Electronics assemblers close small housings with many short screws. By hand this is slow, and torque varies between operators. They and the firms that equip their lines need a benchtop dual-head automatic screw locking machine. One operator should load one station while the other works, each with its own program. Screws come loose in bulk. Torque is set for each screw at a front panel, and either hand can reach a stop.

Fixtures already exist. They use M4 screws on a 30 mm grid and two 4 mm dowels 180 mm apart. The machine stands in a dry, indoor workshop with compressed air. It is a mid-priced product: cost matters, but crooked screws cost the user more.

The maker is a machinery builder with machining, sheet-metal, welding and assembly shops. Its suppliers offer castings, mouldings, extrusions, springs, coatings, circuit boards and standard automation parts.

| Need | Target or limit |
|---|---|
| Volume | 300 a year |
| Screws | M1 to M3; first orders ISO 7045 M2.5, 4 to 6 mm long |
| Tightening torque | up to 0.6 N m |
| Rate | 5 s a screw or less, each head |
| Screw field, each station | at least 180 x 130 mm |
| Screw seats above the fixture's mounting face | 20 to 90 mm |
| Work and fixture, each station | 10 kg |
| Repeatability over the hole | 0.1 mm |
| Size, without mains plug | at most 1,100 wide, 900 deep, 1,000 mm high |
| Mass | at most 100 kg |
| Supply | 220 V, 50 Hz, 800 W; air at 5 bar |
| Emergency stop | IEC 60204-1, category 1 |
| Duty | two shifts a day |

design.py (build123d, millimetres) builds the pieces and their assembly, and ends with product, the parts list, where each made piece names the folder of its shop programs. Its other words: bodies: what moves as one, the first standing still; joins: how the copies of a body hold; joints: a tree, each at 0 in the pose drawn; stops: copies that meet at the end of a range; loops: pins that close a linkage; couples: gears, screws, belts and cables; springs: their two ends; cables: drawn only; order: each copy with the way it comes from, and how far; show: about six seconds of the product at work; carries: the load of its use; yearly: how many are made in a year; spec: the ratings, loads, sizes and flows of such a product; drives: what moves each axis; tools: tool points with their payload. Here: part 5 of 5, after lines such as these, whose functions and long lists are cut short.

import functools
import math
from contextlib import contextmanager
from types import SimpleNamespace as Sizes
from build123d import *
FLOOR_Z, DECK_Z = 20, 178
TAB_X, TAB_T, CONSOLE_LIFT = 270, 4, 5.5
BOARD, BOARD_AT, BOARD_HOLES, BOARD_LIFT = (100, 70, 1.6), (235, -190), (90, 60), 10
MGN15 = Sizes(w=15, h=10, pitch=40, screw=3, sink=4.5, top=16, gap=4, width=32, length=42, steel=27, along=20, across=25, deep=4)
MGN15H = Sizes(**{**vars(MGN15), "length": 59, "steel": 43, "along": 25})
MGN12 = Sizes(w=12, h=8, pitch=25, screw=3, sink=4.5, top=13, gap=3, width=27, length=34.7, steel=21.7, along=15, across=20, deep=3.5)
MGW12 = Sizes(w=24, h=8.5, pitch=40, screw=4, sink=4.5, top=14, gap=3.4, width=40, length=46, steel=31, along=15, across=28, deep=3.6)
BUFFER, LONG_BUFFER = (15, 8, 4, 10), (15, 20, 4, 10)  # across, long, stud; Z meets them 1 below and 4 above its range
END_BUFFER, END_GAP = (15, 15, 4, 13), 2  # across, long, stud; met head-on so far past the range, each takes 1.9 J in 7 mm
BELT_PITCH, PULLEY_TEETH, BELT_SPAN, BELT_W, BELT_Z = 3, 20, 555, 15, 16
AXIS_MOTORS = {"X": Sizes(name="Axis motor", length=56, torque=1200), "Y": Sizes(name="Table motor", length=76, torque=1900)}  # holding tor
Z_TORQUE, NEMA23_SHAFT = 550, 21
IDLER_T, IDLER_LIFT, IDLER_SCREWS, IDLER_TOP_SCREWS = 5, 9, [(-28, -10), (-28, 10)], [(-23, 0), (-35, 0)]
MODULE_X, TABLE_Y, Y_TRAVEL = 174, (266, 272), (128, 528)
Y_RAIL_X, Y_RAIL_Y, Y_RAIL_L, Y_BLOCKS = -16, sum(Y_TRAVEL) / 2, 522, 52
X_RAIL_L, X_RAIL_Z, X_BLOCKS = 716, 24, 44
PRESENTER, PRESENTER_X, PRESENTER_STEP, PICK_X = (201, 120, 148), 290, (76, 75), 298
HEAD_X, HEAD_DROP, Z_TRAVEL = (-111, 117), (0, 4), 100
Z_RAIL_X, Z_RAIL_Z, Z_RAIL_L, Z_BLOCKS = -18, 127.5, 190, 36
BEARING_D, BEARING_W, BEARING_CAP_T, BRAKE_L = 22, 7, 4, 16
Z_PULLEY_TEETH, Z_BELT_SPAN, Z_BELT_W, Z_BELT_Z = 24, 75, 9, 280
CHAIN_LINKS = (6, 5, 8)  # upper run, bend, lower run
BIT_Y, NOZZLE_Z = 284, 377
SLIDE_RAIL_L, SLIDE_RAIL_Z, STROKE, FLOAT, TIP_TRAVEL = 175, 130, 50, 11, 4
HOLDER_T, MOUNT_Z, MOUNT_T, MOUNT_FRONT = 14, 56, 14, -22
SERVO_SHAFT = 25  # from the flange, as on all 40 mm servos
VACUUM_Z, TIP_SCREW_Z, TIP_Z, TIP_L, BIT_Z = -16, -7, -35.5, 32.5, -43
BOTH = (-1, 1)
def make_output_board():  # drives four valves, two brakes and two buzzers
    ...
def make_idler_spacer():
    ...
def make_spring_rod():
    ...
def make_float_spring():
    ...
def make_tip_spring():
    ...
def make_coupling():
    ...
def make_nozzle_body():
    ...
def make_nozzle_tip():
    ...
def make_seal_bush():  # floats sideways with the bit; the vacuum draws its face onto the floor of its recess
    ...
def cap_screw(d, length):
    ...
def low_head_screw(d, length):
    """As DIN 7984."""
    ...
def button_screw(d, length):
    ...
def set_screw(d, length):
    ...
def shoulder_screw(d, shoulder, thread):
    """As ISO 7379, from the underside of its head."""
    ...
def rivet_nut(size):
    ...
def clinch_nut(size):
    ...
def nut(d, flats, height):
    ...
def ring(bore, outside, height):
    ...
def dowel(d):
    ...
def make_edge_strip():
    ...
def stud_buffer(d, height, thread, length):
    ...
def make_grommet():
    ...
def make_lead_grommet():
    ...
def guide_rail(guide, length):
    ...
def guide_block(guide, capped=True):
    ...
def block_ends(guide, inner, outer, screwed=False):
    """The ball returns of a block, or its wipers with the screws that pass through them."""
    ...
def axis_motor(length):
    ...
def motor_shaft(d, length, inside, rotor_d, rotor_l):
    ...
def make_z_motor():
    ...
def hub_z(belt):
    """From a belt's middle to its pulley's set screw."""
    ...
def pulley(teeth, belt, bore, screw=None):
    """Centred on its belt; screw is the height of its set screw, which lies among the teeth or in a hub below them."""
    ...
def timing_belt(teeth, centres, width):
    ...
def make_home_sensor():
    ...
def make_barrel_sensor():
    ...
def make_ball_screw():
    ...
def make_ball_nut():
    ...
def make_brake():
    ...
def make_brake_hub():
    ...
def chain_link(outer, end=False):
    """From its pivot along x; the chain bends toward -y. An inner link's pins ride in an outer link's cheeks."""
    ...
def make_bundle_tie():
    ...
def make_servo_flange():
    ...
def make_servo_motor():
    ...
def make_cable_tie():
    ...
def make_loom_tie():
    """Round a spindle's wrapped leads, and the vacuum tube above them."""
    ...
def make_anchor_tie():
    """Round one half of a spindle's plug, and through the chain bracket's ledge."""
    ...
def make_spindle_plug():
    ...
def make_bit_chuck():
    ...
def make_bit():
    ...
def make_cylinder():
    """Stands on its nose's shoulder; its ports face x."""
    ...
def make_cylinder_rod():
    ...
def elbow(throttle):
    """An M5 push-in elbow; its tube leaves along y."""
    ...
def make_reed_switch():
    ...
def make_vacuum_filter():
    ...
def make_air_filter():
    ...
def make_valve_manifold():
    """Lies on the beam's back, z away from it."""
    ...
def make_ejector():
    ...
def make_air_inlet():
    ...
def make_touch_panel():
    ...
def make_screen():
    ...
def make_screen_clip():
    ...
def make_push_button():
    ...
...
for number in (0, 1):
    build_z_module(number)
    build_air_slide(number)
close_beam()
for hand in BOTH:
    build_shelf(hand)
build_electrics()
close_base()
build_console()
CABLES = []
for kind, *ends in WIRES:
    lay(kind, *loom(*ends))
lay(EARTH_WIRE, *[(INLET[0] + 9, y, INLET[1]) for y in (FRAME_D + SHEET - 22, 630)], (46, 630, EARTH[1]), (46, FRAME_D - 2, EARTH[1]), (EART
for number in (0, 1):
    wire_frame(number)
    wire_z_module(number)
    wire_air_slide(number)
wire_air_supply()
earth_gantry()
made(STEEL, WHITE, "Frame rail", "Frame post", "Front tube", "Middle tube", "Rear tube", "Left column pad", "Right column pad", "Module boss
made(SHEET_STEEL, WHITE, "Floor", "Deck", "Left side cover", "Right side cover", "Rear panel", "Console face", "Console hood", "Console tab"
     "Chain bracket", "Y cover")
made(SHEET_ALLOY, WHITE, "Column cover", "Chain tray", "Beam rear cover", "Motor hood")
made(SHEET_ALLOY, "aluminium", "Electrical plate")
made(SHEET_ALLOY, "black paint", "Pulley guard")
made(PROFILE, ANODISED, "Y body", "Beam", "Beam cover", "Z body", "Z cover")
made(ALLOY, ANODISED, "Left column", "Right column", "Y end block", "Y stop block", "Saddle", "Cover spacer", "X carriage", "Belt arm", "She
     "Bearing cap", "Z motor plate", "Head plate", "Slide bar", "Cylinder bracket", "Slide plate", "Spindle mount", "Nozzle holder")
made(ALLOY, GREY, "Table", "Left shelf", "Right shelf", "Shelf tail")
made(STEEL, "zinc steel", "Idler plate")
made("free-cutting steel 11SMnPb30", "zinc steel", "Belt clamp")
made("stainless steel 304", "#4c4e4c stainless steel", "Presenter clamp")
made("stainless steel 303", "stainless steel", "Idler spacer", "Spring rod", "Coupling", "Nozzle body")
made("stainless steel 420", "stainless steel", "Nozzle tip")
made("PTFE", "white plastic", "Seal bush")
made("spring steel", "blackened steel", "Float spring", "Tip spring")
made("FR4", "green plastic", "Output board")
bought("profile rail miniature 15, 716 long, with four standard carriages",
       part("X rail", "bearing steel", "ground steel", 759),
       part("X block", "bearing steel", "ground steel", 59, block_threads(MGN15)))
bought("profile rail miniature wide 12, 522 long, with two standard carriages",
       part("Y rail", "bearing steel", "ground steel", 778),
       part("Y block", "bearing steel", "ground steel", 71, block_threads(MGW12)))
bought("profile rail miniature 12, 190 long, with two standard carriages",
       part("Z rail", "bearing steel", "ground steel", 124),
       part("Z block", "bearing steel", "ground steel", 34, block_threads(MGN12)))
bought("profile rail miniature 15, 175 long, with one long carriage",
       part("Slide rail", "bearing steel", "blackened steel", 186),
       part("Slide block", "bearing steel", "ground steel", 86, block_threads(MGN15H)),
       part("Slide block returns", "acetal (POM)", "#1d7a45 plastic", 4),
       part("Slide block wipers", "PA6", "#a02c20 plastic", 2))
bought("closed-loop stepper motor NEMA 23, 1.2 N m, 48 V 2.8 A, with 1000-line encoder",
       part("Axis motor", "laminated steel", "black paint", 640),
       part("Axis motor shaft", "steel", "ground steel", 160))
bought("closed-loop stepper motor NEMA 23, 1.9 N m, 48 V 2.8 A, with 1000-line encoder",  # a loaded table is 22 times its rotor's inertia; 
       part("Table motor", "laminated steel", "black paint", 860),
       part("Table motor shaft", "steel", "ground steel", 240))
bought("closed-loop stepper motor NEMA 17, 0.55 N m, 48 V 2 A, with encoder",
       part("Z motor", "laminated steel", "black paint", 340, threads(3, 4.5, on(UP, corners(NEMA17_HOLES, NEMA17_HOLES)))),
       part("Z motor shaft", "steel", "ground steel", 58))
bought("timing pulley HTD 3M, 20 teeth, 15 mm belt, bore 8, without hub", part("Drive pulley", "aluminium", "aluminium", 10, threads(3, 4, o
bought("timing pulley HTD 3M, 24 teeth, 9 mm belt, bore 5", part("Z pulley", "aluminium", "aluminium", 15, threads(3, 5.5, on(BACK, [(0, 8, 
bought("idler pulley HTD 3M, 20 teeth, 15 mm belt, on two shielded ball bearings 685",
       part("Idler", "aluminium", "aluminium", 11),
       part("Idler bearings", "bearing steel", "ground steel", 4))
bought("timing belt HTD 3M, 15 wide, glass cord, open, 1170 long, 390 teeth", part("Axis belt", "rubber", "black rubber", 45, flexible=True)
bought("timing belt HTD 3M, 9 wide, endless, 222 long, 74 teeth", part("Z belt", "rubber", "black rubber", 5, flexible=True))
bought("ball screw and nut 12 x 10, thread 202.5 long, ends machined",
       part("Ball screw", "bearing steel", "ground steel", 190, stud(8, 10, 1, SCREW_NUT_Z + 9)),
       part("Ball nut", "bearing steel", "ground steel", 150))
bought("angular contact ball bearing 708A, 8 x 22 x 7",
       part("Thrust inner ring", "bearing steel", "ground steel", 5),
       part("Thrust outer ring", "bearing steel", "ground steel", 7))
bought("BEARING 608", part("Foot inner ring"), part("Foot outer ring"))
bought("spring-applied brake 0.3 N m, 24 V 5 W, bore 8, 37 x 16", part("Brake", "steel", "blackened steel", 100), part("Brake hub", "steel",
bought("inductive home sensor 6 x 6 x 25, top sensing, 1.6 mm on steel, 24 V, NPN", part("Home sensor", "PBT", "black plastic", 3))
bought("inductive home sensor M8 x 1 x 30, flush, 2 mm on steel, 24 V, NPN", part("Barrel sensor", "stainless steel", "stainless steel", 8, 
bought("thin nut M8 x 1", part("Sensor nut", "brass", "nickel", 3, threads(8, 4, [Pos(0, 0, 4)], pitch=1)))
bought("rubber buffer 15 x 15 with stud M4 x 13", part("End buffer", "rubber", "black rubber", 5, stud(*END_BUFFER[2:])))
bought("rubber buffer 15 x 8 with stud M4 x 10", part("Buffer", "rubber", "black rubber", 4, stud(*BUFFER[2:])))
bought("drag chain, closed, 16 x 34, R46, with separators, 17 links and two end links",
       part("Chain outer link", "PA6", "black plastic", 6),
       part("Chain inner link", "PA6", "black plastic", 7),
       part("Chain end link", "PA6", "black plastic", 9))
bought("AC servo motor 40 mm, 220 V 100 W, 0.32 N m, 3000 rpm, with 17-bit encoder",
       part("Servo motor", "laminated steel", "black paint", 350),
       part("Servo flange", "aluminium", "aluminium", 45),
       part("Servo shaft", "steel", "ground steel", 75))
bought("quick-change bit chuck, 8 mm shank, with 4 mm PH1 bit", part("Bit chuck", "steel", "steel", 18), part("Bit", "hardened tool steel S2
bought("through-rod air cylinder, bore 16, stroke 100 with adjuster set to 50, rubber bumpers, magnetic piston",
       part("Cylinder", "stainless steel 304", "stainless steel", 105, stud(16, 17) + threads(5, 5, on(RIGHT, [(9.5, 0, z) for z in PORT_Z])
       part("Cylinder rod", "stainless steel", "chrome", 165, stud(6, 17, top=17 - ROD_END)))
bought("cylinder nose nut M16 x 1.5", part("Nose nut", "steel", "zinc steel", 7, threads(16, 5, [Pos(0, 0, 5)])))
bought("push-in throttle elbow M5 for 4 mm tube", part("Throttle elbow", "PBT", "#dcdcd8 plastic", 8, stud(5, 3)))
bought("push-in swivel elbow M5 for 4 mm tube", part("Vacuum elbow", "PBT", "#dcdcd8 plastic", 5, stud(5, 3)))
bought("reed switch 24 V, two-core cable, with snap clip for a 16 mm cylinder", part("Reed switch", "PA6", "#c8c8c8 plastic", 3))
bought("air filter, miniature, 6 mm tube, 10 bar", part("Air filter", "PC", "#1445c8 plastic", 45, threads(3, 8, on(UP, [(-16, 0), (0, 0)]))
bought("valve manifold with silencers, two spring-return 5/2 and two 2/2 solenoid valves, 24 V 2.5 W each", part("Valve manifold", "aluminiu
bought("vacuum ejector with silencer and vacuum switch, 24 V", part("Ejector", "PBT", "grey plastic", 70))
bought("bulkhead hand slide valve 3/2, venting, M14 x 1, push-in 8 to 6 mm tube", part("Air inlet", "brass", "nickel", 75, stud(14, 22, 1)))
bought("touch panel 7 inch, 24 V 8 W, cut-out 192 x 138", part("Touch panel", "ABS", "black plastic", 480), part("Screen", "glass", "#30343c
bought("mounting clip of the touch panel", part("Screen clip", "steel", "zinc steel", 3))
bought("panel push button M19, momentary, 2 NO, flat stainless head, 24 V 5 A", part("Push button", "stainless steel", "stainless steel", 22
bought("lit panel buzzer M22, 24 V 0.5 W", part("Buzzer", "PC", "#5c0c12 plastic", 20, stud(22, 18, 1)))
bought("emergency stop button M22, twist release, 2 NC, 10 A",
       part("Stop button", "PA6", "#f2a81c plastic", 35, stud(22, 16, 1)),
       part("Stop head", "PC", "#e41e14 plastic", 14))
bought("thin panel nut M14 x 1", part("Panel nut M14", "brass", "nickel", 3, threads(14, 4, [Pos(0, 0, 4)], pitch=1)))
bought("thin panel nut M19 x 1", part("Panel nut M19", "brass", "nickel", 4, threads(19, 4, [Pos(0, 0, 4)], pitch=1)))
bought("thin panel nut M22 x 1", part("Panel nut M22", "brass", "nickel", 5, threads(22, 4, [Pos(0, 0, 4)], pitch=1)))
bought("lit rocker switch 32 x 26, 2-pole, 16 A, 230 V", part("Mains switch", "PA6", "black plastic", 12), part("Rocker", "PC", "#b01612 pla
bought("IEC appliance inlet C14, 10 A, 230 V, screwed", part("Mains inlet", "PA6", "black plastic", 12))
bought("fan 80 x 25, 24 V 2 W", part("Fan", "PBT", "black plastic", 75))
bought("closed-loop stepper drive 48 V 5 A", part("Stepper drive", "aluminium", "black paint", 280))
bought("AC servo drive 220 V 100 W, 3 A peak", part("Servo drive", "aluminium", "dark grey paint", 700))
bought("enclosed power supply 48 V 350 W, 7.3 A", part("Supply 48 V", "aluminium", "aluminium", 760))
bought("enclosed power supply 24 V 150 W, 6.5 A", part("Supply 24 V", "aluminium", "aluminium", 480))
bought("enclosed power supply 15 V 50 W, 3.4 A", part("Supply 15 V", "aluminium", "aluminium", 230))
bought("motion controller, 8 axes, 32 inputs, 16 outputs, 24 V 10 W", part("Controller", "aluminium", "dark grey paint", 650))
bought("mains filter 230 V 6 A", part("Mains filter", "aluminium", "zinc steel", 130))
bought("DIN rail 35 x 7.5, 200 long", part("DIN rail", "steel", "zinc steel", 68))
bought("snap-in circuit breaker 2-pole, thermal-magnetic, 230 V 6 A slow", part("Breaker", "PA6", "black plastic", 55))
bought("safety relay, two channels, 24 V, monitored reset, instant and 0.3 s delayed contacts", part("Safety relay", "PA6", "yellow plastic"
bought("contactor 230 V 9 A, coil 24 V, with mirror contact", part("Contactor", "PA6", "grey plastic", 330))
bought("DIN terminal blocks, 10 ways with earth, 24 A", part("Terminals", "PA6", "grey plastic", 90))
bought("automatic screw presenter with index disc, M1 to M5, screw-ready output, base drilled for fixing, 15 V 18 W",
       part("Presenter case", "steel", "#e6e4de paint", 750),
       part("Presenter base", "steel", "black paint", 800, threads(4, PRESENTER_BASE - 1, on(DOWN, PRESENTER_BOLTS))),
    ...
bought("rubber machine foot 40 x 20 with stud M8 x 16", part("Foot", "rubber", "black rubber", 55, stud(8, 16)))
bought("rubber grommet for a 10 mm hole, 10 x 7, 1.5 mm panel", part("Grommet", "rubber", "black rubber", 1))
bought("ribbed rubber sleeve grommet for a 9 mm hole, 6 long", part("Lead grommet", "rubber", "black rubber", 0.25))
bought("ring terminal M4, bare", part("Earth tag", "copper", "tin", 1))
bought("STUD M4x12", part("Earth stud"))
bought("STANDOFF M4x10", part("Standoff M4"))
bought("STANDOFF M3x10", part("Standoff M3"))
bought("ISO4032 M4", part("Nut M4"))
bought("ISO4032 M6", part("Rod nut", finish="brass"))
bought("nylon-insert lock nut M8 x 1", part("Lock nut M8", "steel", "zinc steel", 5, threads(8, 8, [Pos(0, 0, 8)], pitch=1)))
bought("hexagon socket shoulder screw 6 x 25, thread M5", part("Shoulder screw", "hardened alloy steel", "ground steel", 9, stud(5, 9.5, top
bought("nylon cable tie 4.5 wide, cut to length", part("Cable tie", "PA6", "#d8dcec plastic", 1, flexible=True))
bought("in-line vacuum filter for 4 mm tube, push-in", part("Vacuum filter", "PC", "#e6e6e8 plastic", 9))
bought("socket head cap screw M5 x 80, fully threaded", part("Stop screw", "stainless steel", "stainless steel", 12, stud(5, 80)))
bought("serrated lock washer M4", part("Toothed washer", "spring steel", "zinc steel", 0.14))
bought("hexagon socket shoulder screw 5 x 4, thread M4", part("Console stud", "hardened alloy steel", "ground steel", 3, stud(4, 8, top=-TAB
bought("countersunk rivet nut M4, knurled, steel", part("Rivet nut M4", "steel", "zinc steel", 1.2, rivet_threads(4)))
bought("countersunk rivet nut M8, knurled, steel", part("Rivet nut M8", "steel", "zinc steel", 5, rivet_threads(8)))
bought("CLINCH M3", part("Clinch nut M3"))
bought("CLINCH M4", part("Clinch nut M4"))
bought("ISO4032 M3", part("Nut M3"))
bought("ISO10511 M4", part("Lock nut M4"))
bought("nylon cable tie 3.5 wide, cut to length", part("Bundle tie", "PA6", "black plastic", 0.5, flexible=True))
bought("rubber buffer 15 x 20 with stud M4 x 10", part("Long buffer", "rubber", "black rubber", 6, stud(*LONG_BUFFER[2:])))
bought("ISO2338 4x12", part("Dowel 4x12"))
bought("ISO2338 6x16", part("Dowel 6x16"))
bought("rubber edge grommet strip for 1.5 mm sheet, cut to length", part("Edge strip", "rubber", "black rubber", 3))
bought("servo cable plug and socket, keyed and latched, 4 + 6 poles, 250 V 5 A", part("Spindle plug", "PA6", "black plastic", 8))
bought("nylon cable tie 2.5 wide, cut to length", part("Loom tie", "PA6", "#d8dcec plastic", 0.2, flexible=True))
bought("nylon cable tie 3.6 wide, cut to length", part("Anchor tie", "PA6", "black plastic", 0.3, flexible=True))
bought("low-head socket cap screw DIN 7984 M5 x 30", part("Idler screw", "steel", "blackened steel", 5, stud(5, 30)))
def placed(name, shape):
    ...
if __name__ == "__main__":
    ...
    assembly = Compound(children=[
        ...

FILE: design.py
        *placed("Idler spacer", make_idler_spacer()),  # Idler spacer
        *placed("Spring rod", make_spring_rod()),  # Spring rod
        *placed("Coupling", make_coupling()),  # Coupling
        *placed("Nozzle body", make_nozzle_body()),  # Nozzle body
        *placed("Nozzle tip", make_nozzle_tip()),  # Nozzle tip
        *placed("Seal bush", make_seal_bush()),  # Seal bush
        *placed("Float spring", make_float_spring()),  # Float spring
        *placed("Tip spring", make_tip_spring()),  # Tip spring
        *placed("Output board", make_output_board()),  # Output board
        *placed("X rail", guide_rail(MGN15, X_RAIL_L)),  # X rail
        *placed("X block", guide_block(MGN15)),  # X block
        *placed("Y rail", guide_rail(MGW12, Y_RAIL_L)),  # Y rail
        *placed("Y block", guide_block(MGW12)),  # Y block
        *placed("Z rail", guide_rail(MGN12, Z_RAIL_L)),  # Z rail
        *placed("Z block", guide_block(MGN12)),  # Z block
        *placed("Slide rail", guide_rail(MGN15, SLIDE_RAIL_L)),  # Slide rail
        *placed("Slide block", guide_block(MGN15H, capped=False)),  # Slide block
        *placed("Slide block returns", block_ends(MGN15H, MGN15H.steel, MGN15H.length - 5)),  # Slide block returns
        *placed("Slide block wipers", block_ends(MGN15H, MGN15H.length - 5, MGN15H.length, screwed=True)),  # Slide block wipers
        *placed("Axis motor", axis_motor(AXIS_MOTORS["X"].length)),  # Axis motor
        *placed("Axis motor shaft", motor_shaft(8, NEMA23_SHAFT, 39.9, 30, 26)),  # Axis motor shaft
        *placed("Table motor", axis_motor(AXIS_MOTORS["Y"].length)),  # Table motor
        *placed("Table motor shaft", motor_shaft(8, NEMA23_SHAFT, 59.9, 30, 46)),  # Table motor shaft
        *placed("Z motor", make_z_motor()),  # Z motor
        *placed("Z motor shaft", motor_shaft(5, 24, 29.9, 22, 18)),  # Z motor shaft
        *placed("Drive pulley", pulley(PULLEY_TEETH, BELT_W, 8, screw=0)),  # Drive pulley
        *placed("Z pulley", pulley(Z_PULLEY_TEETH, Z_BELT_W, 5, screw=-hub_z(Z_BELT_W))),  # Z pulley
        *placed("Idler", pulley(PULLEY_TEETH, BELT_W, 9.6)),  # Idler
        *placed("Idler bearings", ring(5, 9.5, 2 * (BELT_Z - IDLER_LIFT))),  # Idler bearings
        *placed("Axis belt", timing_belt(PULLEY_TEETH, BELT_SPAN, BELT_W)),  # Axis belt
        *placed("Z belt", timing_belt(Z_PULLEY_TEETH, Z_BELT_SPAN, Z_BELT_W)),  # Z belt
        *placed("Ball screw", make_ball_screw()),  # Ball screw
        *placed("Ball nut", make_ball_nut()),  # Ball nut
        *placed("Thrust inner ring", ring(8, 15.5, BEARING_W)),  # Thrust inner ring
        *placed("Thrust outer ring", ring(15.6, BEARING_D, BEARING_W)),  # Thrust outer ring
        *placed("Foot inner ring", ring(8, 12.5, BEARING_W)),  # Foot inner ring
        *placed("Foot outer ring", ring(12.9, BEARING_D, BEARING_W)),  # Foot outer ring
        *placed("Brake", make_brake()),  # Brake
        *placed("Brake hub", make_brake_hub()),  # Brake hub
        *placed("Home sensor", make_home_sensor()),  # Home sensor
        *placed("Barrel sensor", make_barrel_sensor()),  # Barrel sensor
        *placed("Sensor nut", nut(8, 13, 4)),  # Sensor nut
        *placed("End buffer", stud_buffer(*END_BUFFER)),  # End buffer
        *placed("Buffer", stud_buffer(*BUFFER)),  # Buffer
        *placed("Chain outer link", chain_link(outer=True)),  # Chain outer link
        *placed("Chain inner link", chain_link(outer=False)),  # Chain inner link
        *placed("Chain end link", chain_link(outer=True, end=True)),  # Chain end link
        *placed("Servo motor", make_servo_motor()),  # Servo motor
        *placed("Servo flange", make_servo_flange()),  # Servo flange
        *placed("Servo shaft", motor_shaft(8, SERVO_SHAFT, 49.9, 18, 30)),  # Servo shaft
        *placed("Bit chuck", make_bit_chuck()),  # Bit chuck
        *placed("Bit", make_bit()),  # Bit
        *placed("Cylinder", make_cylinder()),  # Cylinder
        *placed("Cylinder rod", make_cylinder_rod()),  # Cylinder rod
        *placed("Nose nut", nut(16, 21, 5)),  # Nose nut
        *placed("Throttle elbow", elbow(throttle=True)),  # Throttle elbow
        *placed("Vacuum elbow", elbow(throttle=False)),  # Vacuum elbow
        *placed("Reed switch", make_reed_switch()),  # Reed switch
        *placed("Air filter", make_air_filter()),  # Air filter
        *placed("Valve manifold", make_valve_manifold()),  # Valve manifold
        *placed("Ejector", make_ejector()),  # Ejector
        *placed("Air inlet", make_air_inlet()),  # Air inlet
        *placed("Touch panel", make_touch_panel()),  # Touch panel
        *placed("Screen", make_screen()),  # Screen
        *placed("Screen clip", make_screen_clip()),  # Screen clip
        *placed("Push button", make_push_button()),  # Push button
        *placed("Buzzer", make_buzzer()),  # Buzzer
        *placed("Stop button", make_stop_body()),  # Stop button
        *placed("Stop head", make_stop_head()),  # Stop head
        *placed("Panel nut M14", nut(14, 17, 4)),  # Panel nut M14
        *placed("Panel nut M19", nut(19, 22, 4)),  # Panel nut M19
        *placed("Panel nut M22", nut(22, 27, 4)),  # Panel nut M22
        *placed("Mains switch", make_rocker_body()),  # Mains switch
        *placed("Rocker", make_rocker()),  # Rocker
        *placed("Mains inlet", make_mains_inlet()),  # Mains inlet
        *placed("Fan", make_fan()),  # Fan
        *placed("Stepper drive", cased_unit("Stepper drive")),  # Stepper drive
        *placed("Servo drive", cased_unit("Servo drive")),  # Servo drive
        *placed("Supply 48 V", cased_unit("Supply 48 V")),  # Supply 48 V
        *placed("Supply 24 V", cased_unit("Supply 24 V")),  # Supply 24 V
        *placed("Supply 15 V", cased_unit("Supply 15 V")),  # Supply 15 V
        *placed("Controller", cased_unit("Controller")),  # Controller
        *placed("Mains filter", cased_unit("Mains filter")),  # Mains filter
        *placed("DIN rail", make_din_rail()),  # DIN rail
        *placed("Breaker", make_breaker()),  # Breaker
        *placed("Safety relay", din_unit("Safety relay")),  # Safety relay
        *placed("Contactor", din_unit("Contactor")),  # Contactor
        *placed("Terminals", din_unit("Terminals")),  # Terminals
        *placed("Presenter case", make_presenter_case()),  # Presenter case
        *placed("Presenter base", make_presenter_base()),  # Presenter base
        *placed("Presenter lid", make_presenter_lid()),  # Presenter lid
        *placed("Presenter track", make_presenter_track()),  # Presenter track
        *placed("Presenter fittings", make_presenter_fittings()),  # Presenter fittings
        *placed("Presenter screws", make_presenter_screws()),  # Presenter screws
        *placed("Presenter display", make_presenter_display()),  # Presenter display
        *placed("Foot", stud_buffer(40, FLOOR_Z, 8, 16)),  # Foot
        *placed("Grommet", make_grommet()),  # Grommet
        *placed("Lead grommet", make_lead_grommet()),  # Lead grommet
        *placed("Earth tag", make_earth_tag()),  # Earth tag
        *placed("Earth stud", ring(0, 4, 12)),  # Earth stud
        *placed("Standoff M4", ring(4, 7.1, 10)),  # Standoff M4
        *placed("Standoff M3", ring(3, 4.2, BOARD_LIFT)),  # Standoff M3
        *placed("Nut M4", nut(4, 7, 3.2)),  # Nut M4
        *placed("Rod nut", nut(6, 10, 5.2)),  # Rod nut
        *placed("Lock nut M8", nut(8, 13, 8)),  # Lock nut M8
        *placed("Shoulder screw", shoulder_screw(6, MOUNT_T + FLOAT, 9.5)),  # Shoulder screw
        *placed("Cable tie", make_cable_tie()),  # Cable tie
        *placed("Vacuum filter", make_vacuum_filter()),  # Vacuum filter
        *placed("Stop screw", cap_screw(5, 80)),  # Stop screw
        *placed("Toothed washer", ring(4.3, 8, 0.5)),  # Toothed washer
        *placed("Console stud", shoulder_screw(5, TAB_T + 0.2, 8)),  # Console stud
        *placed("Rivet nut M4", rivet_nut(4)),  # Rivet nut M4
        *placed("Rivet nut M8", rivet_nut(8)),  # Rivet nut M8
        *placed("Clinch nut M3", clinch_nut(3)),  # Clinch nut M3
        *placed("Clinch nut M4", clinch_nut(4)),  # Clinch nut M4
        *placed("Nut M3", nut(3, 5.5, 2.4)),  # Nut M3
        *placed("Lock nut M4", nut(4, 7, 5)),  # Lock nut M4
        *placed("Bundle tie", make_bundle_tie()),  # Bundle tie
        *placed("Long buffer", stud_buffer(*LONG_BUFFER)),  # Long buffer
        *placed("Dowel 4x12", dowel(4)),  # Dowel 4x12
        *placed("Dowel 6x16", dowel(6)),  # Dowel 6x16
        *placed("Edge strip", make_edge_strip()),  # Edge strip
        *placed("Spindle plug", make_spindle_plug()),  # Spindle plug
        *placed("Loom tie", make_loom_tie()),  # Loom tie
        *placed("Anchor tie", make_anchor_tie()),  # Anchor tie
        *placed("Idler screw", low_head_screw(5, 30)),  # Idler screw
        *placed("Button screw M3x5", button_screw(3, 5)),  # Button screw M3x5
        *placed("Button screw M3x6", button_screw(3, 6)),  # Button screw M3x6
        *placed("Button screw M3x8", button_screw(3, 8)),  # Button screw M3x8
        *placed("Button screw M3x10", button_screw(3, 10)),  # Button screw M3x10
        *placed("Button screw M4x6", button_screw(4, 6)),  # Button screw M4x6
        *placed("Button screw M4x8", button_screw(4, 8)),  # Button screw M4x8
        *placed("Button screw M4x10", button_screw(4, 10)),  # Button screw M4x10
        *placed("Button screw M4x16", button_screw(4, 16)),  # Button screw M4x16
        *placed("Button screw M4x20", button_screw(4, 20)),  # Button screw M4x20
        *placed("Cap screw M3x6", cap_screw(3, 6)),  # Cap screw M3x6
        *placed("Cap screw M3x8", cap_screw(3, 8)),  # Cap screw M3x8
        *placed("Cap screw M3x10", cap_screw(3, 10)),  # Cap screw M3x10
        *placed("Cap screw M3x12", cap_screw(3, 12)),  # Cap screw M3x12
        *placed("Cap screw M3x16", cap_screw(3, 16)),  # Cap screw M3x16
        *placed("Cap screw M3x35", cap_screw(3, 35)),  # Cap screw M3x35
        *placed("Cap screw M3x40", cap_screw(3, 40)),  # Cap screw M3x40
        *placed("Cap screw M3x50", cap_screw(3, 50)),  # Cap screw M3x50
        *placed("Cap screw M4x10", cap_screw(4, 10)),  # Cap screw M4x10
        *placed("Cap screw M4x12", cap_screw(4, 12)),  # Cap screw M4x12
        *placed("Cap screw M4x16", cap_screw(4, 16)),  # Cap screw M4x16
        *placed("Cap screw M4x35", cap_screw(4, 35)),  # Cap screw M4x35
        *placed("Cap screw M5x12", cap_screw(5, 12)),  # Cap screw M5x12
        *placed("Cap screw M5x20", cap_screw(5, 20)),  # Cap screw M5x20
        *placed("Cap screw M5x25", cap_screw(5, 25)),  # Cap screw M5x25
        *placed("Cap screw M5x35", cap_screw(5, 35)),  # Cap screw M5x35
        *placed("Cap screw M6x30", cap_screw(6, 30)),  # Cap screw M6x30
        *placed("Cap screw M8x30", cap_screw(8, 30)),  # Cap screw M8x30
        *placed("Set screw M3x4", set_screw(3, 4)),  # Set screw M3x4
        *placed("Set screw M3x5", set_screw(3, 5)),  # Set screw M3x5
        *placed("Set screw M4x4", set_screw(4, 4)),  # Set screw M4x4
        *placed("Set screw M5x8", set_screw(5, 8)),  # Set screw M5x8
    ])


def station(k, x, y, z, air, turns):
    n, out = k + 1, x - abs(HEAD_X[k])
    axes = {f"X{n}": BOTH[k] * out, f"Y{n}": y - TABLE_Y[k], f"Z{n}": HEAD_DROP[k] - z, f"air slide {n}": air, f"spindle {n}": 360 * turns}
    bends = list(enumerate(zip(chain_angles(out), chain_angles(0))))[1:-1]
    chain = {f"chain {n} link {i}": now - drawn for i, (now, drawn) in bends if i - CHAIN_LINKS[2] not in (3, 4)}
    return {name: round(value, 3) for name, value in {**axes, **chain}.items()}


def show():
    steps, last = [], [(abs(x), y, z, 0, 0) for x, y, z in zip(HEAD_X, TABLE_Y, HEAD_DROP)]
    for *goal, seconds in CYCLE:
        count = max(1, math.ceil(abs(goal[0] - last[0][0]) / 15))
        for i in range(1, count + 1):
            moves = [station(k, *(a + (b - a) * i / count for a, b in zip(start, goal))) for k, start in enumerate(last)]
            steps.append({"move": {**moves[0], **moves[1]}, "seconds": round(seconds / count, 3), "steady": count > 1})
        last = [goal, goal]
    return steps


CYCLE = [  # x, y, z, air slide, turns of the bit, seconds
    (PICK_X, Y_TRAVEL[0], 0, STROKE, 0, 1.0),  # tables out to be loaded, heads over the presenters
    (PICK_X, Y_TRAVEL[0], 24, STROKE, 1, 0.5),  # suck up a screw
    (PICK_X, Y_TRAVEL[0], 0, STROKE, 1, 0.4),
    (MODULE_X - 75, BIT_Y + 50, 0, STROKE, 1, 1.0),  # over the hole
    (MODULE_X - 75, BIT_Y + 50, 95, STROKE, 1, 0.6),
    (MODULE_X - 75, BIT_Y + 50, 95, 0, 6, 1.0),  # drive it
    (MODULE_X - 75, BIT_Y + 50, 0, STROKE, 6, 0.6),
    (PICK_X, BIT_Y - 50, 0, STROKE, 6, 0.9),  # for the next one
]

product = {
    "name": "Dual-head automatic screw locking machine",
    "yearly": 300,
    "pieces": PIECES,
    "bodies": BODIES,
    "joins": JOINS,
    "joints": JOINTS,
    "stops": STOPS,
    "couples": COUPLES,
    "springs": SPRINGS,
    "drives": DRIVES,
    "tools": TOOLS,
    "loops": LOOPS,
    # Rails:   220 V, 6 A: inlet, breaker, filter, rocker, terminals; from there to the 24 V and 15 V supplies, and through two contactors in series to
    #          the 48 V supply and both servo drives.
    #          48 V, 7.3 A: six stepper drives, 1.1 A each at full load. 24 V, 6.5 A: controller, touch panel, safety relay, contactors, output board, fan, 2.3 A.
    #          15 V, 3.4 A: two presenters, 1.2 A each.
    # Earth:   inlet, rear panel's stud, terminals; from there frame, deck, console, beam and each mains cable; from the beam its tray and rear cover.
    #          The columns and their covers are bolted on faces that are masked from the coat.
    # Motors:  X1, Y1, X2, Y2 (2.8 A) and Z1, Z2 (2 A), each with its encoder: one 5 A stepper drive and one 6 mm hybrid cable, 4 x 0.5 + 6 x 0.08.
    #          Spindles (3 A peak): servo drives, a 5.5 mm chain cable 4 x 0.5 with earth and another for the encoder, to the plug behind the head, where
    #          the motor's two wrapped leads begin. X, Z and spindles go up their column, Z and spindles on through the chain.
    # Outputs: two Z brakes, four valves and two buzzers: the output board, fused at 1.5 A, switched by the controller; 3 mm leads, the valves one 4 mm cable.
    # Inputs:  six home sensors, four reed switches, two vacuum switches, eight buttons: the controller, 3 mm leads.
    #          Each presenter's screw-ready signal: the controller, 5 mm wrapped lead; Z goes down to pick only while it is on.
    # Stops:   both buttons go to the safety relay. Its instant contact has the controller brake all axes (0.15 s); 0.3 s later it drops every drive's enable,
    #          both contactors and the output board: brakes close, the bits rise. A reset button restarts it, if both mirror contacts have closed.
    # Air:     5 bar from the shop's regulator: venting hand valve, right column, filter, manifold; 5/2 valves to the cylinders, 2/2 valves to the ejectors, vacuum to the nozzles.
    "cables": CABLES,
    "order": ORDER[0],
    "show": show(),
    "carries": [{"on": [f"Table-{n}"], "newtons": 100} for n in (1, 2)],
    "spec": {"grams": 82000, "volts": 220, "watts": 800,
             "flows": [{"of": "air", "bar": 0.8, "in": point(nozzle, 1.8, 0, TIP_Z + 1), "out": point(port, 0, 3, 11), "bore": 1.5} for nozzle, port in zip(NOZZLES, VACUUM_ELBOWS)]},
}
